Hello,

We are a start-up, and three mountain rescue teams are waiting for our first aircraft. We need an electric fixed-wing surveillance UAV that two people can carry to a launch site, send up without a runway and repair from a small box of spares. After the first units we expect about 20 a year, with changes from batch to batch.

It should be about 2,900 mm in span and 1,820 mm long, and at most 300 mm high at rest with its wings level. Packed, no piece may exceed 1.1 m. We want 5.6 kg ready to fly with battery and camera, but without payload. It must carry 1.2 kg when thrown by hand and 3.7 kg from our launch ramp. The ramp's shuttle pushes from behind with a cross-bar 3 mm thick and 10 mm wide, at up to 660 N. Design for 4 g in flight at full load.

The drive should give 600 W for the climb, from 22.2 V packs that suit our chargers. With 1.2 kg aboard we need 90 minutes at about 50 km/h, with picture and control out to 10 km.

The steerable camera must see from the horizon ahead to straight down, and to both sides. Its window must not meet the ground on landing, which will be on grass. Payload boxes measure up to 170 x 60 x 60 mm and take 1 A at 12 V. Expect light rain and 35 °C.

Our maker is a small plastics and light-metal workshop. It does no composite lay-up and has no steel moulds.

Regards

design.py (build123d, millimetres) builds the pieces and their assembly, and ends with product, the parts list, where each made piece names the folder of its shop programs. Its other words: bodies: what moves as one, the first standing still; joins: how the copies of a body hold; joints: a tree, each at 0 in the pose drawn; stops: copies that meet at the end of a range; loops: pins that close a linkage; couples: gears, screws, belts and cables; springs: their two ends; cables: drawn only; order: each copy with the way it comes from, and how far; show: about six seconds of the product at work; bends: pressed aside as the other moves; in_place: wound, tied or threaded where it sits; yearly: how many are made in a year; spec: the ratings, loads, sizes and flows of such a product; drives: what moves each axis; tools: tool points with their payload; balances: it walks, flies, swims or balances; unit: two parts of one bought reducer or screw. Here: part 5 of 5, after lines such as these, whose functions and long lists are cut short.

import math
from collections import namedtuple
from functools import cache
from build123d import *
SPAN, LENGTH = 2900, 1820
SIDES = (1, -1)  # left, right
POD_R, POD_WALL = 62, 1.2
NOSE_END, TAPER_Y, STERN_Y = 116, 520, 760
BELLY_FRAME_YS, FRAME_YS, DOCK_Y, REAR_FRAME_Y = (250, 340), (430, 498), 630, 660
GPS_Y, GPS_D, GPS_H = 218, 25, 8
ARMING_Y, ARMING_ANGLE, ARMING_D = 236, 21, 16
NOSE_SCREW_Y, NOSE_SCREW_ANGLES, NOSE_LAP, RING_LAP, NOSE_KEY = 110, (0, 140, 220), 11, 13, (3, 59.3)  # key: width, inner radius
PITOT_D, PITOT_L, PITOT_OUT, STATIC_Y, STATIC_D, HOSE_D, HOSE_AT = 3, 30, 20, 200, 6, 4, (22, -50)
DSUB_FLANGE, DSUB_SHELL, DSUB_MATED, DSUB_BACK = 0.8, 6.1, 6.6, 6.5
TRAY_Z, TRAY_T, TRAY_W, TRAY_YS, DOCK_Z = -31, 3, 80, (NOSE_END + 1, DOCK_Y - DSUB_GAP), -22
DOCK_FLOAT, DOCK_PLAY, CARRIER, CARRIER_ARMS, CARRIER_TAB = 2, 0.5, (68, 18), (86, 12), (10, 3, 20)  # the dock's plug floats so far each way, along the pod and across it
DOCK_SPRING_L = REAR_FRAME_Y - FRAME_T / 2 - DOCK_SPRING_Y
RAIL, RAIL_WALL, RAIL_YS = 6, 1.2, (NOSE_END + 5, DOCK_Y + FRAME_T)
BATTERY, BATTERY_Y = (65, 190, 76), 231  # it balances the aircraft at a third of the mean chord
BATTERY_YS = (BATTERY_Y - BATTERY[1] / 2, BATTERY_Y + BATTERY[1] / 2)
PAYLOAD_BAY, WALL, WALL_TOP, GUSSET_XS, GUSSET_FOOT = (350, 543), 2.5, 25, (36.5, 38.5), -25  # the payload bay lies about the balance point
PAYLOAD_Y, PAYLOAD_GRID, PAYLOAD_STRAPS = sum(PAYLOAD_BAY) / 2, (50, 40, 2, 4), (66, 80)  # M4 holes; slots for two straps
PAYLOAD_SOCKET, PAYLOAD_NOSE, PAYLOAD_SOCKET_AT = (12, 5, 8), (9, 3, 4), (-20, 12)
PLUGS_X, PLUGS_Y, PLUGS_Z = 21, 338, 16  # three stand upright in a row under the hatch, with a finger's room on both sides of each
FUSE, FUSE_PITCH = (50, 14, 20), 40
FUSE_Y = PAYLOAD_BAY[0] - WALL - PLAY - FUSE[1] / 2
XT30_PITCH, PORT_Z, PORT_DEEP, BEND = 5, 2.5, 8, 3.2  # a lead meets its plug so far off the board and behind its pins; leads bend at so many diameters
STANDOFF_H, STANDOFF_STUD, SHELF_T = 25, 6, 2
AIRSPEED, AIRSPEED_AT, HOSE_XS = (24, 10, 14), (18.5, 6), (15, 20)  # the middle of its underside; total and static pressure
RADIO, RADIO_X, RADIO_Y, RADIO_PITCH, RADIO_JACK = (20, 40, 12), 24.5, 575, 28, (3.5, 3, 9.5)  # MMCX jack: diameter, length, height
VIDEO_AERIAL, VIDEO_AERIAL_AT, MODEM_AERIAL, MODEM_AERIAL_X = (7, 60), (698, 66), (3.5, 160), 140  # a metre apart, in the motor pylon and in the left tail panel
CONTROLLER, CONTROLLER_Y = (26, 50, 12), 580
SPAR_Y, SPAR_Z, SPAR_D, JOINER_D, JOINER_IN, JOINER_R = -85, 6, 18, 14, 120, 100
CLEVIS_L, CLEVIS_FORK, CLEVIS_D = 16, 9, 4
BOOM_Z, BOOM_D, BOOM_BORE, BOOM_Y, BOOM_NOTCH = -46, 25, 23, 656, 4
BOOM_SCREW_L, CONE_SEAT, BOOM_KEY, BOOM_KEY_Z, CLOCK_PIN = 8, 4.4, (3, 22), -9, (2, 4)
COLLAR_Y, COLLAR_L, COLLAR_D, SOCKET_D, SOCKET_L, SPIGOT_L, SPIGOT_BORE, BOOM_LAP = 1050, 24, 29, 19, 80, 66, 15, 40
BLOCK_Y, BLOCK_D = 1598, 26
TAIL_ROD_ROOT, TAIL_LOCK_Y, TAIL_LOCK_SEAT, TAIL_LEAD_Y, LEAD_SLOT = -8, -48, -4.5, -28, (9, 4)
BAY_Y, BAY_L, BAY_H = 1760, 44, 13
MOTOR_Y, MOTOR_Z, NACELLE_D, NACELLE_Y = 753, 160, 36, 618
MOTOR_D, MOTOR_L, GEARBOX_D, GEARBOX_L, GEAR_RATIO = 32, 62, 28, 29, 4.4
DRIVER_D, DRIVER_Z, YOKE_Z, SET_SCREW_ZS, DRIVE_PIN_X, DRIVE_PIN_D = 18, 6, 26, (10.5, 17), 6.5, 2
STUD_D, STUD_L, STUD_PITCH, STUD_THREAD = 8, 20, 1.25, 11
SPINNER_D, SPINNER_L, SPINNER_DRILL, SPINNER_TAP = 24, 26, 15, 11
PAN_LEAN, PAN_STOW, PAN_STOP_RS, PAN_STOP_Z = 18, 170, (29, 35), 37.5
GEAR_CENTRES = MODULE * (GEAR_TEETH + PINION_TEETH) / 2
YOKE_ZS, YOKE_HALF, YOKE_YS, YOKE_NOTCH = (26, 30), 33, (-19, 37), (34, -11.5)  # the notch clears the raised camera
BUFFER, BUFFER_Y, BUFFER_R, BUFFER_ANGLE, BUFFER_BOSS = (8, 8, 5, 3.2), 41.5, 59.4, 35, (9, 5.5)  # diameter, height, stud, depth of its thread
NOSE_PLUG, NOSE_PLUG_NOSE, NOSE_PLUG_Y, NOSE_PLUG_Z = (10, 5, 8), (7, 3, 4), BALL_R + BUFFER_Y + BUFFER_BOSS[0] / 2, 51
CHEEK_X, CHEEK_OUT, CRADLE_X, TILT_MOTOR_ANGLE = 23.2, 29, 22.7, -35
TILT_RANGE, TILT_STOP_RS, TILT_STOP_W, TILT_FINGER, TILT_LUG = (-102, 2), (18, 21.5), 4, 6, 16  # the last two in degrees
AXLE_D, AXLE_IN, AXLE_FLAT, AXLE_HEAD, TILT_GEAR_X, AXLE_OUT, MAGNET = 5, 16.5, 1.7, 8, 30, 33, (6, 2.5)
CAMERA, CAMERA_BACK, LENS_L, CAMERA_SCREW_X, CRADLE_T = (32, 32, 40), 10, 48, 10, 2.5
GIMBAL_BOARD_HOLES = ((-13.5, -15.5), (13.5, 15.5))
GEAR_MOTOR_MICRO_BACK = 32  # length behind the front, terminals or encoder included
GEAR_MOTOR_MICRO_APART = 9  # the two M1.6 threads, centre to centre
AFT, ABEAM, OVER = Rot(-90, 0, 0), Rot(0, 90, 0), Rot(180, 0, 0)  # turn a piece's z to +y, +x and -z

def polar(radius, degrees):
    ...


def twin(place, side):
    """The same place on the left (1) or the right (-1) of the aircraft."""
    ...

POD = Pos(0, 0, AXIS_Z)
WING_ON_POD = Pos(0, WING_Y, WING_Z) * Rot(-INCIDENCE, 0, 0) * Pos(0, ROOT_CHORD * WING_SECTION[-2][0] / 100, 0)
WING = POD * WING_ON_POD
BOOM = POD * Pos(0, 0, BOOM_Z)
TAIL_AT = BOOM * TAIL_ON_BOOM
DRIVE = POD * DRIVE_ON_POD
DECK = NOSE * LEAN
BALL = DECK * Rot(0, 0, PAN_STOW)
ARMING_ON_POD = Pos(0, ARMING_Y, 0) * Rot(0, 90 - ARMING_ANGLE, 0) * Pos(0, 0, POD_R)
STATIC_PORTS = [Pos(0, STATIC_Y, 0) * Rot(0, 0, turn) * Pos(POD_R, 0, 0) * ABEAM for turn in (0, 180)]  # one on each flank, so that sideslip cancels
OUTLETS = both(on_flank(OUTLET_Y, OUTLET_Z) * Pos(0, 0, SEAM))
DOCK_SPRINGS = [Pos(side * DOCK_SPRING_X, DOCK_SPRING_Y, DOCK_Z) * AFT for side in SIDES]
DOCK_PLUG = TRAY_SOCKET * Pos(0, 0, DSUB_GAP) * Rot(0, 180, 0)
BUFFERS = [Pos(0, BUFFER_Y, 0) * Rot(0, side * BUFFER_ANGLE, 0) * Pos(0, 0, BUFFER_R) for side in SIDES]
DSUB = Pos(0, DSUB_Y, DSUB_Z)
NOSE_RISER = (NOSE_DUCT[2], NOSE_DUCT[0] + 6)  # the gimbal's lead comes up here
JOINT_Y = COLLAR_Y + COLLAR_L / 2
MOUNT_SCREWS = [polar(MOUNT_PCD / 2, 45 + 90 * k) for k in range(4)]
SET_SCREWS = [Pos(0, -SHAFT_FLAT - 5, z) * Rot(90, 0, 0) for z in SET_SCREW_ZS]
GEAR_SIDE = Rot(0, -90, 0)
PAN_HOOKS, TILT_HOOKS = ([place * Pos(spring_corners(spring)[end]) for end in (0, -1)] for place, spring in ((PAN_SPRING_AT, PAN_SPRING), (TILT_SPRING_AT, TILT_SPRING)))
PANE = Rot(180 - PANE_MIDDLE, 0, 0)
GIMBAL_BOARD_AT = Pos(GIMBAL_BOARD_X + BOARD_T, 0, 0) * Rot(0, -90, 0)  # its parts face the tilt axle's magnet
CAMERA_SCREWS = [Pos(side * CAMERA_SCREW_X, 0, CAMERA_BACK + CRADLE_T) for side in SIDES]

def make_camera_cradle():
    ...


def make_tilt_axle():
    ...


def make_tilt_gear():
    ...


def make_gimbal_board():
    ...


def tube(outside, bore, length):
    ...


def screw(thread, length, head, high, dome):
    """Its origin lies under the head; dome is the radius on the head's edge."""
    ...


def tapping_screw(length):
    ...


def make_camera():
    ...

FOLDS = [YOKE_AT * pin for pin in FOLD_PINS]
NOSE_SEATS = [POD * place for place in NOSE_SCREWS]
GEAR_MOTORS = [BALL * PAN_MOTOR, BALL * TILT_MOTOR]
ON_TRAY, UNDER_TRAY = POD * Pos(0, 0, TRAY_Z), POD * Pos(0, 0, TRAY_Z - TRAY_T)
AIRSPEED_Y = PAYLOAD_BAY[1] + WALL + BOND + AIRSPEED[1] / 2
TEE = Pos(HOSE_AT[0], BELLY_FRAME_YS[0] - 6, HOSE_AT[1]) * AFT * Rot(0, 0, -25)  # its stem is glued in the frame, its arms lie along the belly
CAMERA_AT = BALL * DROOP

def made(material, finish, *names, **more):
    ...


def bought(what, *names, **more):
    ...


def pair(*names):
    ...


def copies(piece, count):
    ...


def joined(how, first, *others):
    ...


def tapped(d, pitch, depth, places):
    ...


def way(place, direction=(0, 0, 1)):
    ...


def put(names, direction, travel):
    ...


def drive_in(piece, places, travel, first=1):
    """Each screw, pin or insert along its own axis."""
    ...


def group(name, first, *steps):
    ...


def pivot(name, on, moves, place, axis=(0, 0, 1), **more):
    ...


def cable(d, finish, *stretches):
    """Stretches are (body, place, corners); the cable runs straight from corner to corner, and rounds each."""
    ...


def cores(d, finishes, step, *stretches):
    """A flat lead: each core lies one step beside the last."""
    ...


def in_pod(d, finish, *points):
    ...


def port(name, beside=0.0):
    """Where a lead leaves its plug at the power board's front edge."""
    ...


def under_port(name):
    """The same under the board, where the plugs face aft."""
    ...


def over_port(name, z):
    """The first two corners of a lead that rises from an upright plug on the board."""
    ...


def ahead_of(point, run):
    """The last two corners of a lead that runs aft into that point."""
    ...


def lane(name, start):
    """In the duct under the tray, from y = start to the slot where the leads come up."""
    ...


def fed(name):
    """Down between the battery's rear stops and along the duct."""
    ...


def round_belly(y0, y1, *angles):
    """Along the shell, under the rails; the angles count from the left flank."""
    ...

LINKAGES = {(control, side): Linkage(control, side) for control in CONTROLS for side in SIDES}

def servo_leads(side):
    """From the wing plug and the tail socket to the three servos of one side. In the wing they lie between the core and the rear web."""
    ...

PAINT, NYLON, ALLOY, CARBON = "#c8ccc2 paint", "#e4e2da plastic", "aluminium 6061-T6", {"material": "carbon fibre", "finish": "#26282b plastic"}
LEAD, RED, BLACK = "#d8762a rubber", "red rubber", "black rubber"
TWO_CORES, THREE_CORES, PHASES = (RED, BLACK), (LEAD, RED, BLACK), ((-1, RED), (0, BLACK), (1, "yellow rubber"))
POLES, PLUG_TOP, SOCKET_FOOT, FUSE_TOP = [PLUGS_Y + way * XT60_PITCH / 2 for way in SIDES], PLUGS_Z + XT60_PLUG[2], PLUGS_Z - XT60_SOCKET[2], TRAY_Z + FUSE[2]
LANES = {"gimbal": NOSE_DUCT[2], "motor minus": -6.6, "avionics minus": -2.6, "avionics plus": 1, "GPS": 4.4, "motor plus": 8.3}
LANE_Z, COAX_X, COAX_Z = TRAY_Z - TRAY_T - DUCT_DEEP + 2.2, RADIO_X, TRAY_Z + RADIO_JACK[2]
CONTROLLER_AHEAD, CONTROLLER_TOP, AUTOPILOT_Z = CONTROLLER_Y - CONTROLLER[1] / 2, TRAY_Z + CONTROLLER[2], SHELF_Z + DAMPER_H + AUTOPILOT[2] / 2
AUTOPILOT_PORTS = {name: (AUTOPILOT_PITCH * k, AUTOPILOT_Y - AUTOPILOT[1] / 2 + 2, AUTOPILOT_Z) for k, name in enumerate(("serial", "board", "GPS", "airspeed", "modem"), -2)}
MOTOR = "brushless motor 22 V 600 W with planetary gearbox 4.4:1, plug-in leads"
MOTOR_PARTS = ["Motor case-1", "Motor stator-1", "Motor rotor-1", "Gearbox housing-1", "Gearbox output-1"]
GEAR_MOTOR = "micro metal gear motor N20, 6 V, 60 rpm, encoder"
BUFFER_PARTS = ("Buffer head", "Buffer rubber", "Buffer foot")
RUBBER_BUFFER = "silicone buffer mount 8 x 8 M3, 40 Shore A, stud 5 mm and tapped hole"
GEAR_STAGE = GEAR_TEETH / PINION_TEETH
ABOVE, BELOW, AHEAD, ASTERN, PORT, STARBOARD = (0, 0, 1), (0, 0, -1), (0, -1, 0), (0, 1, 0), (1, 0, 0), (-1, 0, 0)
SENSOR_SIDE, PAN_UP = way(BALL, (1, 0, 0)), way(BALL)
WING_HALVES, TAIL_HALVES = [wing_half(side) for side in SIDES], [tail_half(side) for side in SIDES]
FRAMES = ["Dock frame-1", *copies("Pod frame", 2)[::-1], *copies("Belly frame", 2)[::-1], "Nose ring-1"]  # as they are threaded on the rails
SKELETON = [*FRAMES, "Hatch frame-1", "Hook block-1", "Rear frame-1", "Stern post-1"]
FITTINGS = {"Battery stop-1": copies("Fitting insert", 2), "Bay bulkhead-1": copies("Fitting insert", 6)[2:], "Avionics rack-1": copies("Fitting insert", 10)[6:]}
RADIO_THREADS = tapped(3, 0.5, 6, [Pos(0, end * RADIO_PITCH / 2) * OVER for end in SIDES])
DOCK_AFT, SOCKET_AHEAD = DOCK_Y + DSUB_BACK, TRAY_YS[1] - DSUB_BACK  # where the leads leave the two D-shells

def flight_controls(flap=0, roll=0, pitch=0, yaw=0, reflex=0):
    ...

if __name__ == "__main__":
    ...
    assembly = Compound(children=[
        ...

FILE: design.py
        BALL * ABEAM * make_tilt_axle(),  # Tilt axle-1
        BALL * ABEAM * Pos(0, 0, AXLE_OUT - MAGNET[1]) * tube(MAGNET[0], 0, MAGNET[1]),  # Angle magnet-1
        CAMERA_AT * GEAR_SIDE * make_tilt_gear(),  # Tilt gear-1
        CAMERA_AT * make_camera_cradle(),  # Camera cradle-1
        CAMERA_AT * make_camera(),  # Camera-1
        *[CAMERA_AT * place * screw(2, 6, 3.8, 2, 0.2) for place in CAMERA_SCREWS],  # Camera screw
        BALL * GIMBAL_BOARD_AT * make_gimbal_board(),  # Gimbal board-1
        *[BALL * GIMBAL_BOARD_AT * Pos(x, y) * OVER * tapping_screw(6.5) for x, y in GIMBAL_BOARD_HOLES],  # Gimbal board screw
    ])

product = {
    "name": "Alcore surveillance UAV",
    "yearly": 20,
    "balances": True,  # it flies; on the ground it lies on its skid and one wing tip
    "pieces": {
        **made("ABS", PAINT, *pair("pod shell", "outer upper skin", "outer lower skin"), "Inner upper skin", "Inner lower skin",
               "Flap upper facing", "Flap lower facing", "Aileron upper facing", "Aileron lower facing"),
        **made("PA12", PAINT, "Stern post", "Air outlet", "Nose cover", "Nose ball", "Hatch", "Wing pylon", "Motor pylon", "Wing centre", "Tail block",
               *pair("root rib", "wing tip", "tail panel", "ruddervator", "flap servo cover", "aileron servo cover", "ruddervator servo cover")),
        **made("PA12", NYLON, "Nose ring", "Hatch frame", "Hook block", "End rib", "Battery stop", "Bay bulkhead", "Avionics rack", "Pan bracket", "Gimbal yoke", "Camera cradle",
               "Dock carrier", "Main duct", "Nose duct", "Heat grille", *pair("flap servo frame", "aileron servo frame")),
        **made("plywood", "plywood", "Pod frame", "Belly frame", "Dock frame", "Rear frame", "Tray", "Shelf"),
        **made("plywood", PAINT, "Inner web", "Outer web"),
        **made("foam", "#d5d8d0 plastic", "Inner core", *pair("outer core", "flap core", "aileron core")),  # rigid structural foam
        **made("phenolic laminate", "#b9a878 plastic", "Wing horn", "Tail horn"),
        **made("foam", "black rubber", "Hatch gasket"),  # soft closed-cell EPDM foam
        **made("PC", "#c8ccc2 plastic", "Skid"),
        **made("PC", "clear", "Camera pane"),
        **made("stainless steel 304", "stainless steel", "Launch hook"),
        **made("spring steel", "zinc steel", "Dock spring", "Pan spring", "Tilt spring"),
        **made("brass C260", "brass", "Pitot tube"),
        **made("aluminium 6063-T6", "aluminium", "Rail"),
        **made(ALLOY, "aluminium", "Dihedral joiner", "Panel lock", "Boom socket", "Boom spigot", "Nacelle ring", "Motor mount", "Blade yoke",
               "Pan spindle", "Pan gear", "Tilt axle", "Tilt gear"),
        **made(ALLOY, "aluminium", "Propeller driver", threads=[{"male": True, "d": STUD_D, "pitch": STUD_PITCH, "from": (0, 0, YOKE_Z + STUD_L), "to": (0, 0, YOKE_Z + STUD_L - STUD_THREAD)}]),
        **made(ALLOY, "black aluminium", "Spinner", threads=tapped(STUD_D, STUD_PITCH, SPINNER_TAP, [OVER])),
        **made(ALLOY, "black aluminium", "Heat plate"),
        **made("FR4", "green plastic", "Power board", "Gimbal board"),

        **bought("carbon rod 14 x 310, ends chamfered", "Wing joiner", **CARBON),
        **bought("carbon tube 18 x 14.1 x 665", "Inner spar", **CARBON),
        **bought("carbon tube 16 x 14.1 x 200", "Spar sleeve", **CARBON),
        **bought("carbon tube 14 x 12 x 275", "Outer spar", **CARBON),
        # Only the plain tube of the booms is bought; the maker notches, drills and paints it by hand
        **bought("carbon tube 25 x 23 x 382, notched, drilled and painted", "Front boom", material="carbon fibre", finish=PAINT),
        **bought("carbon tube 25 x 23 x 536, drilled and painted", "Rear boom", material="carbon fibre", finish=PAINT),
        **bought("carbon rod 6 x 130, ends chamfered", "Tail main rod", **CARBON),
        **bought("carbon rod 3 x 70, ends chamfered", "Tail rear rod", **CARBON),
        **bought("aramid hinge tape 14 x 0.2", "Flap tape", "Aileron tape", "Ruddervator tape", material="fabric", finish=PAINT, flexible=True),

        **bought(MOTOR, "Motor case", material="aluminium", finish="#6e2420 paint", grams=35),
        **bought(MOTOR, "Motor stator", material="copper", finish="copper", grams=125),
        **bought(MOTOR, "Motor rotor", material="steel", finish="steel", grams=45),
        **bought(MOTOR, "Gearbox housing", material="steel", finish="steel", grams=45, threads=tapped(3, 0.5, 7, [Pos(x, y) for x, y in MOUNT_SCREWS])),
        **bought(MOTOR, "Gearbox output", material="steel", finish="steel", grams=28),
        **bought("folding propeller blade 13 x 8, pusher, root 8, pin 3", "Blade", **CARBON, grams=11),
        **bought("brushless speed controller 25 V 60 A with brake and current telemetry, signals opto-isolated", "Speed controller", material="plastic", finish="#20407a plastic", grams=55),
        **bought("wing servo 30 x 30 x 10, 6 V, metal gears, ball bearings, plug-in lead, 0.75 N m", "Wing servo case", material="aluminium", finish="black plastic", grams=21),
        **bought("wing servo 30 x 30 x 10, 6 V, metal gears, ball bearings, plug-in lead, 0.75 N m", "Wing servo output", material="plastic", finish="white plastic", grams=2),
        **bought("micro servo 23.5 x 17 x 8, 6 V, metal gears, plug-in lead, 0.5 N m", "Tail servo case", material="aluminium", finish="black plastic", grams=8),
        **bought("micro servo 23.5 x 17 x 8, 6 V, metal gears, plug-in lead, 0.5 N m", "Tail servo output", material="plastic", finish="white plastic", grams=1),
        **bought("steel clevis M2", "Clevis", material="steel", finish="steel", grams=0.8, threads=tapped(2, 0.4, CLEVIS_L - CLEVIS_FORK + 1, [Pos(0, 0, CLEVIS_L)])),
        **bought(GEAR_MOTOR, "Gear motor", material="steel", finish="steel", grams=10.5, threads=tapped(1.6, 0.35, 1.5, [Pos(side * GEAR_MOTOR_MICRO_APART / 2, 0) for side in SIDES])),
        **bought(GEAR_MOTOR, "Gear motor shaft", material="steel", finish="steel", grams=1.5),
        **bought("spur pinion module 0.6, 20 teeth, 3 mm D-bore", "Pinion", material="brass", finish="brass"),
        **bought("daylight zoom camera module 12 V 3 W", "Camera", material="plastic", finish="black plastic", grams=85, threads=tapped(2, 0.4, 5, [place * Pos(0, 0, -CRADLE_T) for place in CAMERA_SCREWS])),

        **bought("lithium battery 6S 22.2 V 16 Ah 80 A with thermistor, and protection that trips after 1 s over 140 A", "Battery", material="plastic", finish="#2a4a8a plastic", grams=1950),
        **bought("XT60 plug with grip cover, 60 A", "Battery plug", material="plastic", finish="yellow plastic", grams=3.5),
        **bought("XT60 socket, 60 A", "Battery socket", material="plastic", finish="yellow plastic", grams=3.5),
        **bought("two-pole power plug 60 A with grip cover, keyed unlike the battery's", "Link plug", material="plastic", finish="blue plastic", grams=3.5),
        **bought("two-pole power socket 60 A, keyed unlike the battery's", "Link socket", material="plastic", finish="blue plastic", grams=3.5),
        **bought("covered twin fuse holder 32 V with blade fuses of 40 A and 15 A", "Fuse", material="plastic", finish="black plastic", grams=24,
                 threads=tapped(3, 0.5, 7, [Pos(side * FUSE_PITCH / 2, 0) * OVER for side in SIDES])),
        **bought("hook-and-loop strap 20 x 330", "Battery strap", material="fabric", finish="black fabric", flexible=True),
        **bought("polyester webbing 20 x 190", "Battery handle", material="fabric", finish="red fabric", flexible=True),
        **bought("hook-and-loop strap 20 x 120", "Controller strap", material="fabric", finish="black fabric", flexible=True),
        **bought("autopilot 5 V 2.5 W with gyroscopes, accelerometers, barometer and four serial ports", "Autopilot", material="plastic", finish="dark grey plastic", grams=38),
        **bought("self-adhesive gel damper 10 x 6", "Damper", material="silicone", finish="#4a90c8 rubber"),
        **bought("airspeed and altitude sensor 5 V, with barbs for total and static pressure", "Airspeed sensor", material="plastic", finish="black plastic", grams=5),
        **bought("flush static port 6 mm with hose barb", "Static port", material="aluminium", finish=PAINT, grams=1.2),
        **bought("tee for 4 mm hose", "Hose tee", material="plastic", finish="white plastic", grams=0.4),
        **bought("GPS receiver with patch aerial and compass 5 V", "GPS receiver", material="plastic", finish="white plastic", grams=12),
        **bought("radio modem 5 V 2 W, MMCX jack", "Modem", material="aluminium", finish="aluminium", grams=25, threads=RADIO_THREADS),
        **bought("S-band video transmitter 12 V 5 W, MMCX jack", "Video transmitter", material="aluminium", finish="aluminium", grams=28, threads=RADIO_THREADS),
        **bought("S-band sleeve dipole 7 x 60 with coaxial lead", "Video aerial", material="plastic", finish="black plastic", grams=6),
        **bought("UHF sleeve dipole 3.5 x 160 with coaxial lead and MMCX plug", "Modem aerial", material="plastic", finish="black plastic", grams=6),
        **bought("arming switch 60 A, panel socket", "Arming socket", material="plastic", finish="#c8ccc2 plastic", grams=8),
        **bought("arming plug 60 A, anti-spark, latching, with pull tab", "Arming plug", material="plastic", finish="#8a3028 plastic", grams=5),
        **bought("D-sub socket, 9 pins", "Saddle socket", material="steel", finish="zinc steel", grams=6),
        **bought("D-sub plug, 9 pins", "Wing plug", material="steel", finish="zinc steel", grams=6),
        **bought("D-sub socket 24W7 in shell D: 3 contacts of 40 A, 2 for air, 2 coaxial, 17 pins of 7.5 A", "Tray socket", material="steel", finish="zinc steel", grams=20),
        **bought("D-sub plug 24W7 in shell D: 3 contacts of 40 A, 2 for air, 2 coaxial, 17 pins of 7.5 A", "Dock plug", material="steel", finish="zinc steel", grams=20),
        **bought("latching plug, 5 pins", "Nose plug", material="plastic", finish="white plastic", grams=0.5),
        **bought("latching socket, 5 pins", "Nose socket", material="plastic", finish="white plastic", grams=0.5),
        **bought("latching plug, 6 pins", "GPS plug", material="plastic", finish="white plastic", grams=0.5),
        **bought("latching socket, 6 pins", "GPS socket", material="plastic", finish="white plastic", grams=0.5),
        **bought("latching socket, 4 pins", "Payload socket", material="plastic", finish="white plastic", grams=0.6),
        **bought("keyed wing plug, 6 pins", "Panel plug", material="plastic", finish="green plastic", grams=2),
        **bought("keyed wing socket, 6 pins", "Panel socket", material="plastic", finish="green plastic", grams=2),
        **bought("keyed round plug, 5 pins and a coaxial contact", "Boom plug", material="plastic", finish="black plastic", grams=3),
        **bought("keyed round receptacle, 5 pins and a coaxial contact", "Boom receptacle", material="plastic", finish="black plastic", grams=4),
        **bought("twin servo socket, keyed, with an MMCX jack", "Tail socket", material="plastic", finish="black plastic", grams=1.5),

        **bought("BEARING 6800", "Pan bearing inner ring", "Pan bearing outer ring"),
        **bought("BEARING 686", "Tilt bearing inner ring", "Tilt bearing outer ring"),
        **bought("shaft circlip DIN 471 10 x 1, groove 9.6 x 1.1", "Circlip", material="spring steel", finish="blackened steel", flexible=True),
        **bought("self-adhesive brush seal 3 x 4, soft nylon pile", "Ball seal", material="felt", finish="dark grey fabric", flexible=True, grams=1.5),
        **bought("silicone grommet for a 6 mm hole, 6 x 4, 1.5 mm panel", "Bracket grommet", material="silicone", finish="#4a90c8 rubber", flexible=True),
        **bought(RUBBER_BUFFER, "Buffer head", material="steel", finish="zinc steel", threads=tapped(3, 0.5, BUFFER[3], [Pos()])),
        **bought(RUBBER_BUFFER, "Buffer rubber", material="silicone", finish="#4a90c8 rubber", flexible=True),
        **bought(RUBBER_BUFFER, "Buffer foot", material="steel", finish="zinc steel",
                 threads=[{"male": True, "d": 3, "pitch": 0.5, "from": (0, 0, -BUFFER[1]), "to": (0, 0, -BUFFER[1] - BUFFER[2])}]),
        **bought("neodymium disc magnet 6 x 2.5, N35, magnetised across its diameter", "Angle magnet", material="steel", finish="chrome", grams=0.5),
        **bought("knurled thumb screw M4 x 8, with cone point and nylon locking patch, head 16 x 8.5", "Boom screw", material="steel", finish="zinc steel",
                 threads=[{"male": True, "d": 4, "pitch": 0.7, "from": (0, 0, BOOM_SCREW_L + 0.5), "to": (0, 0, 2)}]),

        **bought("hexagon standoff M3 x 25, male and female, nylon", "Standoff", material="PA6", finish="black plastic",
                 threads=[{"male": True, "d": 3, "pitch": 0.5, "from": (0, 0, 0), "to": (0, 0, -STANDOFF_STUD)}, *tapped(3, 0.5, 8, [Pos(0, 0, STANDOFF_H)])]),
        **bought("INSERT M3x4", "Nose insert", "Hatch insert", "Fitting insert", "Board insert", "Bracket insert"),
        **bought("INSERT M4x8", "Tray insert"),
        **bought("INSERT M5x8", "Wing insert"),
        # The screws of wing, tail, nose, hatch and tray have a nylon locking patch; those of propeller drive and gimbal are set in locking compound
        **bought("ISO10642 M5x30", "Wing bolt"),
        **bought("ISO4762 M4x16", "Tray screw"),
        **bought("ISO7380 M3x5", "Bracket screw"),
        **bought("ISO7380 M3x6", "Nose screw", "Hatch screw", "Tail lock screw", "Transmitter screw"),
        **bought("ISO7380 M3x8", "Shelf screw", "Radio screw", "Fuse holder screw", "Fitting screw", "Gearbox screw"),
        **bought("ISO7380 M3x10", "Wing lock screw", "Rack screw"),
        **bought("ISO7380 M3x16", "Hook bolt"),
        **bought("ISO7380 M3x20", "Blade bolt", "Mount bolt"),
        **bought("ISO7089 M3", "Mount washer"),
        **bought("ISO4032 M2", "Push rod nut"),
        **bought("ISO10511 M3", "Blade nut", "Hook nut", "Mount nut"),
        **bought("ISO4762 M2.5x10", "Pan gear screw"),
        **bought("ISO4762 M2x6", "Camera screw"),
        **bought("ISO4762 M1.6x3", "Gear motor screw"),
        **bought("ISO4026 M4x5", "Set screw"),
        **bought("TAPPING 2.2x6.5", "Connector screw", "Socket screw", "Servo screw", "Cover screw", "Gimbal board screw", "Ball screw"),
        **bought("ISO2338 4x20", "Panel pin", "Guide pin"),
        **bought("ISO2338 3x22", "Boom key"),
        **bought("ISO2338 2x8", "Drive pin"),
        **bought("ISO2338 2x4", "Clock pin"),
        **bought("ISO2338 1.5x4", "Clevis pin"),
        **bought("ROD M2x35", "Wing push rod"),
        **bought("ROD M2x20", "Tail push rod"),
    },
    "bodies": {
        "airframe": [],
        "gimbal": ["Gimbal yoke-1", "Pan spindle-1", "Circlip-1", "Nose ball-1", "Camera pane-1", "Gimbal board-1", *copies("Ball screw", 3), *copies("Gear motor", 2),
                   *copies("Gear motor screw", 4), *copies("Gimbal board screw", 2), *copies("Pan bearing inner ring", 2), *copies("Tilt bearing outer ring", 2)],
        "camera": ["Camera cradle-1", "Camera-1", "Tilt axle-1", "Tilt gear-1", "Angle magnet-1", *copies("Camera screw", 2), *copies("Tilt bearing inner ring", 2)],
        "pan pinion": ["Gear motor shaft-1", "Pinion-1"],
        "tilt pinion": ["Gear motor shaft-2", "Pinion-2"],
        "propeller": ["Gearbox output-1", "Propeller driver-1", "Blade yoke-1", "Spinner-1", *[copy for piece in ("Set screw", "Drive pin", "Blade bolt", "Blade nut") for copy in copies(piece, 2)]],
        "rotor": ["Motor rotor-1"],
        "dock": ["Dock carrier-1", "Dock plug-1", *copies("Guide pin", 2), *copies("Socket screw", 4)[2:]],
        "first blade": ["Blade-1"],
        "second blade": ["Blade-2"],
        **{name: parts for linkage in LINKAGES.values() for name, parts in linkage.bodies().items()},
    },
    "joins": [
        # Skins and shells are bonded with an elastic adhesive, which takes up their swelling in the sun. Skid, hatch frame and pylons lap the shells' seams
        *joined("glue", "Left pod shell-1", "Right pod shell-1", *SKELETON, "Skid-1", "Wing pylon-1", "Motor pylon-1", "Arming socket-1", "Static port-1", "Air outlet-1"),
        *joined("glue", "Right pod shell-1", *SKELETON, "Skid-1", "Wing pylon-1", "Motor pylon-1", "Static port-2", "Air outlet-2"),
        *[join for rail in copies("Rail", 2) for join in joined("glue", rail, *FRAMES)],
        ["Nose ring-1", "Hatch frame-1", "glue"], ["Belly frame-1", "Hose tee-1", "glue"],
        *joined("glue", "Wing pylon-1", *copies("Pod frame", 2)),
        *joined("glue", "Hook block-1", *copies("Pod frame", 2)),
        *joined("glue", "Motor pylon-1", "Rear frame-1", "Nacelle ring-1", "Pitot tube-1", "Video aerial-1"),
        *joined("glue", "Front boom-1", "Rear frame-1", "Stern post-1", "Boom socket-1"),
        *joined("glue", "Rear boom-1", "Boom spigot-1", "Tail block-1"),
        ["Boom socket-1", "Boom receptacle-1", "glue"], *joined("glue", "Boom spigot-1", "Boom plug-1", "Boom key-1"), ["Tail block-1", "Tail socket-1", "glue"],
        *[[piece, pin, "glue"] for piece, pin in zip(("Boom socket-1", "Boom spigot-1", "Boom spigot-1", "Rear boom-1"), copies("Clock pin", 4))],
        ["Hatch frame-1", "Hatch gasket-1", "glue"], ["Hatch-1", "GPS receiver-1", "glue"],
        *joined("glue", "Bay bulkhead-1", "Battery socket-1", "Link socket-1", "GPS socket-1"), *joined("glue", "Avionics rack-1", "Payload socket-1", "Airspeed sensor-1"),
        ["Pan bracket-1", "Nose socket-1", "glue"], ["Nose cover-1", "Ball seal-1", "glue"], *joined("glue", "Dock carrier-1", *copies("Guide pin", 2)),
        *joined("glue", "Tray-1", "Main duct-1", "Nose duct-1"), ["Battery-1", "Battery handle-1", "glue"],
        *[[f"{name} socket-1", f"{name} plug-1", "press"] for name in ("Battery", "Link", "GPS", "Nose")],  # their contact springs or latch hold them, and a hand pulls them
        ["Arming socket-1", "Arming plug-1", "snap"],
        # The knurled inserts are melted in
        *joined("press", "Nose ring-1", *copies("Nose insert", 3), *copies("Tray insert", 2)),
        *joined("press", "Hatch frame-1", *copies("Hatch insert", 2)),
        *joined("press", "Pan bracket-1", *copies("Bracket insert", 2)),
        *joined("press", "Wing pylon-1", *copies("Wing insert", 4)),
        *[join for fitting, inserts in FITTINGS.items() for join in joined("press", fitting, *inserts)],
        *joined("press", "Avionics rack-1", *copies("Board insert", 4)),
        *joined("glue", "Shelf-1", *copies("Damper", 4)),
        *joined("glue", "Autopilot-1", *copies("Damper", 4)),
        *[[strap, "Battery-1", "tie"] for strap in copies("Battery strap", 2)], ["Controller strap-1", "Speed controller-1", "tie"],  # they close by hook and loop
        ["Wing centre-1", "Wing joiner-1", "glue"],
        *[join for joins, _ in WING_HALVES + TAIL_HALVES for join in joins],
        *[join for linkage in LINKAGES.values() for join in linkage.joins()],
        # Retaining compound holds the pins, bearings and pinions
        *joined("glue", "Propeller driver-1", *copies("Drive pin", 2)),
        *joined("glue", "Pan gear-1", *copies("Pan bearing outer ring", 2)),
        *joined("glue", "Pan spindle-1", *copies("Pan bearing inner ring", 2)),
        *joined("glue", "Gimbal yoke-1", *copies("Tilt bearing outer ring", 2)),
        ["Gimbal yoke-1", "Pan spindle-1", "glue"], ["Tilt axle-1", "Angle magnet-1", "glue"],
        ["Nose ball-1", "Camera pane-1", "glue"],  # bedded in silicone, which a blade cuts for service
        ["Tilt axle-1", "Tilt bearing inner ring-1", "glue"], ["Tilt gear-1", "Tilt bearing inner ring-2", "glue"],
        *joined("glue", "Camera cradle-1", "Tilt axle-1", "Tilt gear-1"),
        ["Gear motor shaft-1", "Pinion-1", "glue"], ["Gear motor shaft-2", "Pinion-2", "glue"],
    ],
    "joints": [
        pivot("pan", "airframe", "gimbal", BALL, range=(-2 * PAN_STOW, 0)),
        pivot("tilt", "gimbal", "camera", BALL, (1, 0, 0), range=TILT_RANGE),
        pivot("pan pinion", "gimbal", "pan pinion", GEAR_MOTORS[0]),
        pivot("tilt pinion", "gimbal", "tilt pinion", GEAR_MOTORS[1], BELOW),
        pivot("propeller", "airframe", "propeller", DRIVE),
        pivot("rotor", "airframe", "rotor", DRIVE),
        # Turning throws the blades open; the air stream folds them once the shaft is braked
        pivot("first blade", "propeller", "first blade", FOLDS[0], BELOW, range=(0, 90), holds_by="load"),
        pivot("second blade", "propeller", "second blade", FOLDS[1], BELOW, range=(0, 90), holds_by="load"),
        *[joint for linkage in LINKAGES.values() for joint in linkage.joints()],
        {"name": "dock", "type": "slide", "on": "airframe", "moves": "dock", "at": tuple((POD * DOCK_PLUG).position), "axis": ASTERN, "range": (0, DOCK_FLOAT)},
    ],
    "stops": [*[{"joint": joint, "at": at, "between": [blade, "Blade yoke-1"]} for joint, blade in (("first blade", "Blade-1"), ("second blade", "Blade-2")) for at in (0, 90)],
              *[{"joint": "pan", "at": at, "between": ["Nose ball-1", "Pan bracket-1"]} for at in (-2 * PAN_STOW, 0)],
              *[{"joint": "tilt", "at": at, "between": ["Camera cradle-1", "Gimbal yoke-1"]} for at in TILT_RANGE],
              *[{"joint": "dock", "at": at, "between": ["Dock carrier-1", other]} for at, other in ((0, "Avionics rack-1"), (DOCK_FLOAT, "Rear frame-1"))]],
    "springs": [*[{"copy": spring, "from": [first, tuple((BALL * hooks[0]).position)], "to": [second, tuple((BALL * hooks[1]).position)]}
                  for spring, hooks, first, second in (("Pan spring-1", PAN_HOOKS[::-1], "airframe", "gimbal"), ("Tilt spring-1", TILT_HOOKS, "camera", "gimbal"))],
                *[{"copy": spring, "from": ["dock", tuple((POD * seat).position)], "to": ["airframe", tuple((POD * seat * Pos(0, 0, DOCK_SPRING_L)).position)]}
                  for spring, seat in zip(copies("Dock spring", 2), DOCK_SPRINGS)]],
    "bends": [["Ball seal-1", "Nose ball-1"]],
    "loops": [linkage.loop() for linkage in LINKAGES.values()],
    "couples": [
        {"follows": "pan pinion", "drive": "pan", "ratio": GEAR_STAGE, "between": ["Pinion-1", "Pan gear-1"]},
        {"follows": "tilt pinion", "drive": "tilt", "ratio": -GEAR_STAGE, "between": ["Pinion-2", "Tilt gear-1"]},
        {"follows": "rotor", "drive": "propeller", "ratio": GEAR_RATIO, "between": ["Motor rotor-1", "Gearbox output-1"], "unit": True},
    ],
    "drives": [
        {"joint": "propeller", "by": ["Motor stator-1", "Motor rotor-1"], "rated": 0.6, "peak": 0.72, "speed": 8000 * 6},  # 29 A, and the controller's limit of 35 A
        # An N20 gives 0.045 N m steadily and 0.17 stalled behind its own gearbox; the spur stage of 4:1 follows
        {"joint": "pan", "by": ["Gear motor-1", "Gear motor shaft-1"], "rated": 0.17, "peak": 0.6, "speed": 90},
        {"joint": "tilt", "by": ["Gear motor-2", "Gear motor shaft-2"], "rated": 0.17, "peak": 0.6, "speed": 90},
        *[linkage.drive() for linkage in LINKAGES.values()],
    ],
    # The payload, 3.7 kg from the ramp and 1.2 kg when it is thrown, is bolted or strapped into its bay of 1.1 litres with the drawer out
    "tools": [{"on": "Tray-1", "at": tuple((ON_TRAY * Pos(0, PAYLOAD_Y, 40)).position), "payload_kg": 3.7}],
    # Supply: the battery, 22 V 80 A, through its XT60 plug. Two branches part there: plus at the twin fuse holder, minus at the socket's pole, each with its own return.
    # Either fuse clears within 0.5 s at the 140 A that the battery's protection bears for 1 s, so either branch may fail and leave the other.
    # Motor branch, 22 V 35 A: 40 A fuse, link plug, arming plug, 60 A controller with brake, whose signals are opto-isolated; three 2.5 mm2 leads through the dock and up the motor pylon.
    # With the arming plug pulled the propeller is dead, and all else can be tried; pulling the battery's plug under the hatch cuts every drive.
    # Avionics branch, 22 V 6 A: 15 A fuse to the power board's XT30 plug. Each of the board's four converters has a fuse of its own.
    # Left and right servo rails, 6 V 5 A each, for 3.9 A with flap, aileron and ruddervator of that side all stalled: power board and dock;
    # wing harness, D-sub pair and panel plugs to the wing servos; tail harness, boom plug and tail socket to the tail servos.
    # Avionics rail, 5 V 3 A: power board to the autopilot, which feeds and reads GPS receiver, airspeed sensor and modem, and sends the servo and throttle signals back to the board.
    # Payload rail, 12 V 3 A: power board to the payload socket, the video transmitter, and through the nose plug and the pan spindle to the gimbal board. That drives both gear motors
    # (6 V, 0.4 A stalled), reads their encoders, the tilt magnet and its gyroscopes, and feeds the camera; video and the line of sight return by the same lead.
    # Gimbal and payload socket each have a serial port of the autopilot to themselves.
    # Aerials: a coaxial lead runs from each radio through the dock; the video's up into the motor pylon, the modem's through boom plug and tail socket into the left tail panel.
    "cables": [
        *[in_pod(4, colour, (x, BATTERY_YS[1] - 34, TRAY_Z + BATTERY[2]), (x, BATTERY_YS[1] - 29, 48.5), (x, y, 48.5), (-PLUGS_X, y, PLUG_TOP))
          for x, y, colour in zip((2.2 - PLUGS_X, -2.2 - PLUGS_X), POLES, TWO_CORES)],
        *[in_pod(4, RED, (x, POLES[0], SOCKET_FOOT), (x, POLES[0], FUSE_TOP)) for x in (-PLUGS_X, PLUGS_X)],
        in_pod(4, RED, (PLUGS_X, POLES[0], PLUG_TOP), (PLUGS_X + 7, POLES[0], 43), (46, 339, 29), (49, 308, 19), (53, 275, 17.5), (53, ARMING_Y + 7.5, 17.5)),
        in_pod(4, RED, (PLUGS_X, POLES[1], PLUG_TOP), (PLUGS_X + 7, POLES[1], 43), (43, 327, 33), (45, 300, 28), (51.5, 262, 22.5), (51.5, ARMING_Y + 7.5, 22.5)),
        in_pod(4, RED, (PLUGS_X, POLES[1], SOCKET_FOOT), (PLUGS_X - 3, POLES[1] - 2, -5), *fed("motor plus"), *ahead_of((LANES["motor plus"], CONTROLLER_AHEAD, -25), 10)),
        in_pod(4, BLACK, (-PLUGS_X - 1.5, POLES[1], SOCKET_FOOT), (1 - PLUGS_X, POLES[1] - 2, -6), *fed("motor minus"), *ahead_of((LANES["motor minus"], CONTROLLER_AHEAD, -25), 10)),
        in_pod(3, RED, (LANES["avionics plus"], FUSE_Y - 4, TRAY_Z), *lane("avionics plus", FUSE_Y + 4), (LANES["avionics plus"], 548, -18), *ahead_of(port("supply", XT30_PITCH / 2), 8)),
        in_pod(3, BLACK, (2.2 - PLUGS_X, POLES[1], SOCKET_FOOT), (8 - PLUGS_X, POLES[1] - 3, -4), *fed("avionics minus"), (LANES["avionics minus"], 548, -18), *ahead_of(port("supply", -XT30_PITCH / 2), 8)),
        in_pod(2, LEAD, (9, CONTROLLER_AHEAD + 7, CONTROLLER_TOP), *ahead_of(port("throttle"), 7)),
        *[in_pod(3.4, colour, (7 * k, CONTROLLER_Y + CONTROLLER[1] / 2, DOCK_Z - 1), (7 * k, SOCKET_AHEAD, DOCK_Z)) for k, colour in PHASES],
        *[in_pod(3.4, colour, (7 * k, DOCK_AFT, DOCK_Z), (7 * k, 648, DOCK_Z), (3.6 * k, 648, 30), (3.6 * k, 644.5, 55), (3.6 * k, 644.5, 165), (3.6 * k, MOTOR_Y - GEARBOX_L - MOTOR_L, 165)) for k, colour in PHASES],
        # Total pressure from the pitot tube and static pressure from both flanks pass the dock to the airspeed sensor
        in_pod(HOSE_D, "clear", (0, NACELLE_Y - PITOT_OUT + PITOT_L, MOTOR_Z), (0, 640.5, MOTOR_Z), (0, 640.5, 45), (HOSE_XS[0], 649.5, 12), (HOSE_XS[0], 649.5, DOCK_Z), (HOSE_XS[0], DOCK_AFT, DOCK_Z)),
        in_pod(HOSE_D, "clear", (TEE * Pos(0, 0, 12)).position, *[(HOSE_AT[0], y, HOSE_AT[1]) for y in (*FRAME_YS, 649.5)], (HOSE_XS[1], 649.5, DOCK_Z), (HOSE_XS[1], DOCK_AFT, DOCK_Z)),
        *[in_pod(HOSE_D, "clear", (place * Pos(9, 0, -4.8)).position, *round_belly(STATIC_Y, TEE.position.Y, *angles), (TEE * Pos(7 * side, 0, 0)).position)
          for place, side, angles in zip(STATIC_PORTS, SIDES, ((17, 33, 48), (163, 147, 131, 113, 95)))],
        *[in_pod(HOSE_D, "clear", (x, SOCKET_AHEAD, DOCK_Z), (x, 608, DOCK_Z), (x, 597, -14), (x, AIRSPEED_Y, -14), (x, AIRSPEED_Y, AIRSPEED_AT[1])) for x in HOSE_XS],
        in_pod(4, BLACK, *ahead_of((-19, SOCKET_AHEAD, DOCK_Z), 5.5)[::-1], *ahead_of(under_port("wing"), -5.5)),
        in_pod(4, BLACK, (-19, DOCK_AFT, DOCK_Z), (-19, 649.5, DOCK_Z), (-14, 649.5, 47.5), (-9, 620, 47.5), (0, 575, 55), *[(WING_ON_POD * DSUB * Pos(0, 0, -DSUB_BACK - drop)).position for drop in (13, 0)]),
        in_pod(3, BLACK, *ahead_of((-13, SOCKET_AHEAD, DOCK_Z), 6)[::-1], *ahead_of(under_port("tail"), -6)),
        in_pod(3, BLACK, (-13, DOCK_AFT, DOCK_Z), (-13, 646.5, DOCK_Z), (-3, 646.5, -44), *[(-1.5, y, BOOM_Z) for y in (680, 820, JOINT_Y - SPIGOT_L - 13)]),
        *[cable(d, BLACK, ("airframe", BOOM * Pos(x, 0, 0), [(0, JOINT_Y - SPIGOT_L + 12, 0), (0, JOINT_Y - 25, 4), (0, JOINT_Y + BOOM_LAP, 4), (0, 1330, 0), (0, BLOCK_Y - 10, 0),
                                                             (0, BLOCK_Y + 20, -6.5), (0, 1700, -6.5), *ahead_of((0, BAY_Y - 7, -3.5), 10)])) for d, x in ((3, -1.5), (2, 1.2))],
        *[in_pod(2, BLACK, (x, RADIO_Y + RADIO[1] / 2 + RADIO_JACK[1], z), (x, SOCKET_AHEAD, COAX_Z)) for x, z in ((COAX_X, COAX_Z), (-COAX_X, COAX_Z - TRAY_T))],
        in_pod(2, BLACK, (-COAX_X, DOCK_AFT, COAX_Z), (-COAX_X, 648, COAX_Z), (-20, 660, -6), (0, VIDEO_AERIAL_AT[0], 30), (0, *VIDEO_AERIAL_AT)),
        in_pod(2, BLACK, (COAX_X, DOCK_AFT, COAX_Z), (COAX_X, 646, COAX_Z), (COAX_X, 654.5, -32), (3, 648, -46), *[(1.2, y, BOOM_Z) for y in (680, 820, JOINT_Y - SPIGOT_L - 13)]),
        cable(2, BLACK, ("airframe", TAIL_AT, [(MODEM_AERIAL_X, TAIL_LEAD_Y, 0), (55, TAIL_LEAD_Y + 2.5, 0), (-9, TAIL_LEAD_Y + 2.5, 0)]),
              ("airframe", BOOM, [(4, 1674, 4), (6, 1679, -3), (6, 1686, -5), (6, 1720, -4), (4.5, BAY_Y - 7, -1.6)])),
        *[lead for side in SIDES for lead in servo_leads(side)],
        in_pod(3, BLACK, *over_port("autopilot", 12), (AUTOPILOT_PORTS["board"][0], 558, 13), *ahead_of(AUTOPILOT_PORTS["board"], 11)),
        in_pod(2, BLACK, *over_port("serial", 10), (AUTOPILOT_PORTS["serial"][0], 560, 13), *ahead_of(AUTOPILOT_PORTS["serial"], 9)),
        in_pod(2, BLACK, (0, GPS_Y, POD_R + 0.5), (0, GPS_Y, 54.3), (0, 320, 54.3), (0, PLUGS_Y, 45), (0, PLUGS_Y, PLUGS_Z + NOSE_PLUG[2])),
        in_pod(2, BLACK, (0, PLUGS_Y, PLUGS_Z - NOSE_PLUG[2]), (0, PLUGS_Y, 0), *fed("GPS"), (LANES["GPS"], 548, -18), (5, 551, 5), (0, 552, 15), *ahead_of(AUTOPILOT_PORTS["GPS"], 17)),
        in_pod(2, BLACK, (9, AIRSPEED_Y, AIRSPEED_AT[1] + AIRSPEED[2]), *ahead_of(AUTOPILOT_PORTS["airspeed"], 16)),
        in_pod(2, BLACK, (17, RADIO_Y - RADIO[1] / 2, -25), (15, 548, -25), (11.5, 548, -10), (11, 557.5, 2), *ahead_of(AUTOPILOT_PORTS["modem"], 9)),
        in_pod(2, BLACK, (-17, RADIO_Y - RADIO[1] / 2, -24), (-17, 548, -24), *ahead_of(port("video"), 21)),
        in_pod(2.5, BLACK, *ahead_of((PAYLOAD_SOCKET_AT[0], PAYLOAD_BAY[1] + PAYLOAD_SOCKET[2], PAYLOAD_SOCKET_AT[1]), -7)[::-1], (-8, 562, 2), *ahead_of(port("payload"), 8)),
        # The gimbal's lead lies in a loop ahead of the battery, so that the nose draws 120 before its plug is undone
        in_pod(3, BLACK, *ahead_of(port("gimbal"), 9)[::-1], (LANES["gimbal"], 548, -18), *lane("gimbal", 200)[::-1], (*NOSE_RISER, LANE_Z), (*NOSE_RISER, -5),
               (-42, 127, -2), (-42, 127, 20), (42, 131, 12), (42, 131, 34), (5, 127, 42), *ahead_of((0, NOSE_PLUG_Y + NOSE_PLUG[2], NOSE_PLUG_Z), -9)),
        *cores(0.9, THREE_CORES, PORT, ("airframe", POD, ahead_of((0, NOSE_PLUG_Y - NOSE_PLUG[2], NOSE_PLUG_Z), 3)[::-1]), ("airframe", DECK, [(0, 43, 45.4), (0, 16, 45.4), (0, 0, 51), (0, 0, 43)]),
               ("gimbal", BALL * Rot(0, 0, -PAN_STOW), [(0, 0, 25)]), ("gimbal", BALL, [(0, 0, 19.8), (22, 1, 20), (33, 3, 21.5), (34.5, 3, 16)])),
        *cores(0.9, TWO_CORES, (0, 1, 1), ("gimbal", BALL, [(34.5, 18, 4), (34, 25, 3), (24, 30, -3), (12, 31, -9), (1, GEAR_CENTRES, -10.5), (0, GEAR_CENTRES, YOKE_ZS[0] - GEAR_MOTOR_MICRO_BACK)])),
        *cores(0.9, TWO_CORES, (0, 1, 1), ("gimbal", BALL, [(34.5, 18, -8), (33, 23, -11), (22, 25, -17), (GEAR_MOTOR_MICRO_BACK - CHEEK_X, *polar(GEAR_CENTRES, TILT_MOTOR_ANGLE))])),
        *cores(0.8, THREE_CORES, ASTERN, ("gimbal", BALL, [(34.5, -7, 16), (31, -4, 21), (22, -4, 21.5)]), ("camera", CAMERA_AT, [(12, -10, 17), (3, -14, 16), (2, -14, CAMERA_BACK)])),
    ],
    "order": [
        {"put": ["Left pod shell-1"]}, put("Static port-1", STARBOARD, 10),
        group("hatch frame", "Hatch frame-1", put(copies("Hatch insert", 2), ABOVE, 10), put("Hatch gasket-1", ABOVE, 20)),
        group("hook", "Hook block-1", put("Launch hook-1", BELOW, 20), put(copies("Hook bolt", 2), PORT, 20), put(copies("Hook nut", 2), STARBOARD, 10)),
        group("dock", "Dock carrier-1", put(["Dock plug-1", *copies("Guide pin", 2)], AHEAD, 20), put(copies("Socket screw", 4)[2:], AHEAD, 12)),
        group("skeleton", "Dock frame-1", put("@dock", ASTERN, 30), put(copies("Dock spring", 2), ASTERN, 30), put("Rear frame-1", ASTERN, 12),
              put(copies("Rail", 2), AHEAD, 15), *[put(frame, AHEAD, y - RAIL_YS[0] + 10) for frame, y in zip(FRAMES[1:], (*FRAME_YS[::-1], *BELLY_FRAME_YS[::-1], NOSE_END + RING_LAP))],
              put("Hose tee-1", AHEAD, 15), put("@hook", BELOW, 30), put("@hatch frame", ABOVE, 40), put(copies("Tray insert", 2), AHEAD, 12)),
        put("@skeleton", STARBOARD, 130), put("Stern post-1", STARBOARD, 130),
        put("Front boom-1", ASTERN, 120),
        group("right shell", "Right pod shell-1", put("Static port-2", PORT, 10)), put("@right shell", STARBOARD, 80),
        *drive_in("Nose insert", NOSE_SEATS, 10),
        put("Skid-1", BELOW, 20), put("Arming socket-1", way(ARMING_ON_POD), 20), *drive_in("Air outlet", OUTLETS, 10),
        group("motor pylon", "Motor pylon-1", put("Video aerial-1", BELOW, 80)), put("@motor pylon", ABOVE, 90),
        put("Wing pylon-1", ABOVE, 40), put("Pitot tube-1", AHEAD, 20), put("Nacelle ring-1", ASTERN, 120),
        put([*copies("Wing insert", 4), "Saddle socket-1"], way(WING), 20), put(copies("Connector screw", 2), way(WING), 12),
        group("drive", MOTOR_PARTS, put("Motor mount-1", ASTERN, 50), put(copies("Gearbox screw", 4), ASTERN, 12), put("Propeller driver-1", ASTERN, 25),
              *drive_in("Set screw", [DRIVE * place for place in SET_SCREWS], 10), put(copies("Drive pin", 2), ASTERN, 10)),
        put("@drive", ASTERN, 110), put(copies("Mount washer", 2), PORT, 8), put(copies("Mount bolt", 2), PORT, 24), put(copies("Mount washer", 4)[2:], STARBOARD, 10), put(copies("Mount nut", 2), STARBOARD, 10),
        group("stop", "Battery stop-1", put(FITTINGS["Battery stop-1"], BELOW, 8)),
        group("bulkhead", "Bay bulkhead-1", put(FITTINGS["Bay bulkhead-1"], BELOW, 8), put(["Battery socket-1", "Link socket-1", "GPS socket-1"], ABOVE, 20)),
        group("rack", "Avionics rack-1", put(FITTINGS["Avionics rack-1"], BELOW, 8), put(copies("Board insert", 4), ABOVE, 8), put("Tray socket-1", ASTERN, 12), put(copies("Socket screw", 2), ASTERN, 10),
              put("Payload socket-1", AHEAD, 12), put("Airspeed sensor-1", ABOVE, 25)),
        group("equipment", "Tray-1", put("Heat plate-1", BELOW, 12), put(["Fuse-1", "Modem-1", "Video transmitter-1", "Speed controller-1"], ABOVE, 20),
              put([*copies("Fuse holder screw", 2), *copies("Radio screw", 2), *copies("Transmitter screw", 2)], BELOW, 12),
              {"put": ["Controller strap-1"], "in_place": "tied"}, *[put(name, ABOVE, 25) for name in ("@stop", "@bulkhead", "@rack")], put("Heat grille-1", BELOW, 12),
              put([*copies("Fitting screw", 6), *copies("Rack screw", 4)], BELOW, 12),
              *[put(duct, BELOW, 12) for duct in ("Main duct-1", "Nose duct-1")],
              put("Power board-1", ABOVE, 40), put(copies("Standoff", 4), ABOVE, 12), put("Shelf-1", ABOVE, 10), put(copies("Shelf screw", 4), ABOVE, 10),
              put(copies("Damper", 4), ABOVE, 10), put("Autopilot-1", ABOVE, 10)),
        put("@equipment", AHEAD, 545), put(copies("Tray screw", 2), AHEAD, 20),
        group("battery", "Battery-1", put("Battery handle-1", ABOVE, 70)), put("@battery", ABOVE, 100),
        {"put": copies("Battery strap", 2), "in_place": "tied"},
        put(["Link plug-1", "GPS plug-1", "Battery plug-1"], ABOVE, 60),
        group("camera", "Camera cradle-1", put("Camera-1", -way(CAMERA_AT), 30), put(copies("Camera screw", 2), way(CAMERA_AT), 10)),
        group("yoke", "Gimbal yoke-1", put("Pan spindle-1", -PAN_UP, 25),
              put(["Gear motor-1", "Gear motor shaft-1"], -PAN_UP, 40), put(copies("Gear motor screw", 2), PAN_UP, 8), put("Pinion-1", PAN_UP, 10),
              put(["Gear motor-2", "Gear motor shaft-2"], SENSOR_SIDE, 70), put(copies("Gear motor screw", 4)[2:], -SENSOR_SIDE, 10), put("Pinion-2", -SENSOR_SIDE, 10),
              put(["Tilt bearing outer ring-1", "Tilt bearing inner ring-1"], SENSOR_SIDE, 15), put(["Tilt bearing outer ring-2", "Tilt bearing inner ring-2"], -SENSOR_SIDE, 15),
              put("@camera", -way(CAMERA_AT), 50), put("Tilt gear-1", -SENSOR_SIDE, 25), put("Tilt spring-1", -SENSOR_SIDE, 15), put("Tilt axle-1", SENSOR_SIDE, 25),
              put("Angle magnet-1", SENSOR_SIDE, 10), put("Gimbal board-1", SENSOR_SIDE, 15), put(copies("Gimbal board screw", 2), SENSOR_SIDE, 10)),
        group("bracket", "Pan bracket-1", put("Bracket grommet-1", AHEAD, 10), put("Nose socket-1", ASTERN, 12), *drive_in("Bracket insert", BUFFERS, 10),
              *[put([f"{part}-{n}" for part in BUFFER_PARTS], way(place), 10) for n, place in enumerate(BUFFERS, 1)]),
        group("gimbal", "Nose ball-1", put("@yoke", way(BALL * PANE), 110), put(copies("Ball screw", 3), PAN_UP, 20), put("Camera pane-1", way(BALL * PANE), 40), put("Pan gear-1", PAN_UP, 20),
              *[put([f"Pan bearing outer ring-{n}", f"Pan bearing inner ring-{n}"], PAN_UP, 15) for n in (1, 2)],
              put("Circlip-1", PAN_UP, 8), put("Pan spring-1", PAN_UP, 18), put("@bracket", PAN_UP, 35), put(copies("Pan gear screw", 3), PAN_UP, 14)),
        group("nose", "Nose cover-1", put("Ball seal-1", ASTERN, 120), put("@gimbal", ASTERN, 130), *drive_in("Bracket screw", BUFFERS, 10), put("Nose plug-1", ASTERN, 10)),
        put("@nose", AHEAD, 30), *drive_in("Nose screw", NOSE_SEATS, 10),
        group("hatch", "Hatch-1", put("GPS receiver-1", ABOVE, 10)), put("@hatch", ABOVE, 25), put(copies("Hatch screw", 2), ABOVE, 12),
        group("boom socket", "Boom socket-1", put("Boom receptacle-1", AHEAD, 20)), put("@boom socket", ASTERN, 70), put("Clock pin-1", BELOW, 8),
        group("boom spigot", "Boom spigot-1", put("Boom plug-1", AHEAD, 20), put("Clock pin-2", BELOW, 8), put("Boom key-1", STARBOARD, 25)),
        group("tail", "Rear boom-1", put("@boom spigot", AHEAD, 50), put("Tail block-1", ASTERN, 50), put(copies("Clock pin", 4)[2:], BELOW, 8),
              put("Tail socket-1", PORT, 25), *[step for _, steps in TAIL_HALVES for step in steps]),
        put("@tail", ASTERN, 80), put("Boom screw-1", ABOVE, 12),
        group("wing centre", "Wing centre-1", put("Wing joiner-1", PORT, 200), *[put([f"Panel {part}-{n}" for part in ("pin", "socket", "lock")], out, 20) for n, out in ((1, PORT), (2, STARBOARD))],
              put("Wing plug-1", -way(WING), 20), put(copies("Connector screw", 4)[2:], -way(WING), 15)),
        put("@wing centre", way(WING), 12), put(copies("Wing bolt", 4), way(WING), 35),
        *[step for _, steps in WING_HALVES for step in steps],
        group("propeller", "Blade yoke-1", put(copies("Blade", 2), ASTERN, 20), *drive_in("Blade bolt", FOLDS, 24), *drive_in("Blade nut", [fold * OVER for fold in FOLDS], 8)),
        put("@propeller", ASTERN, 25), put("Spinner-1", ASTERN, 12),
        put("Arming plug-1", way(ARMING_ON_POD), 12),
    ],
    "show": [
        {"move": {"first blade": 90, "second blade": 90, "propeller": 360, **flight_controls(flap=10, pitch=-15)}, "seconds": 1},
        {"move": {"propeller": 1440, "pan": -PAN_STOW, "tilt": -85, **flight_controls()}, "seconds": 1.5, "steady": True},
        {"move": {"propeller": 2520, "pan": -PAN_STOW - 70, "tilt": -45, **flight_controls(roll=1, pitch=-8, yaw=15)}, "seconds": 1.2, "steady": True},
        {"move": {"propeller": 3600, "pan": -PAN_STOW + 70, "tilt": -60, **flight_controls(roll=-1, pitch=-8, yaw=-15)}, "seconds": 1.4, "steady": True},
        {"move": {"propeller": 3960, "first blade": 0, "second blade": 0, "pan": 0, "tilt": 0, **flight_controls(flap=30, pitch=-20, reflex=15)}, "seconds": 1.4},
    ],
    "spec": {"size": [SPAN, LENGTH, 300], "grams": 5300 + 300, "volts": 22.2, "watts": 600,
             "loads": [{"on": "Launch hook-1", "newtons": 660, "way": AHEAD},
                       {"on": "Motor mount-1", "newtons": 26, "way": AHEAD},  # standing thrust
                       {"on": "Battery stop-1", "newtons": 600, "way": AHEAD},  # drawer, battery and payload at 10 g
                       {"on": "Tray-1", "newtons": 410, "way": ASTERN},  # the same off the ramp
                       {"on": "Tray-1", "newtons": 145, "way": BELOW, "at": tuple((ON_TRAY * Pos(0, PAYLOAD_Y)).position)},  # the payload at 4 g
                       *[{"on": spar, "newtons": 165, "way": ABOVE, "at": tuple(twin(WING * Pos(620, SPAR_Y, SPAR_Z), side).position)}
                         for spar, side in zip(copies("Inner spar", 2), SIDES)]]},  # 9.8 kg at 4 g, less the wing's own weight
}
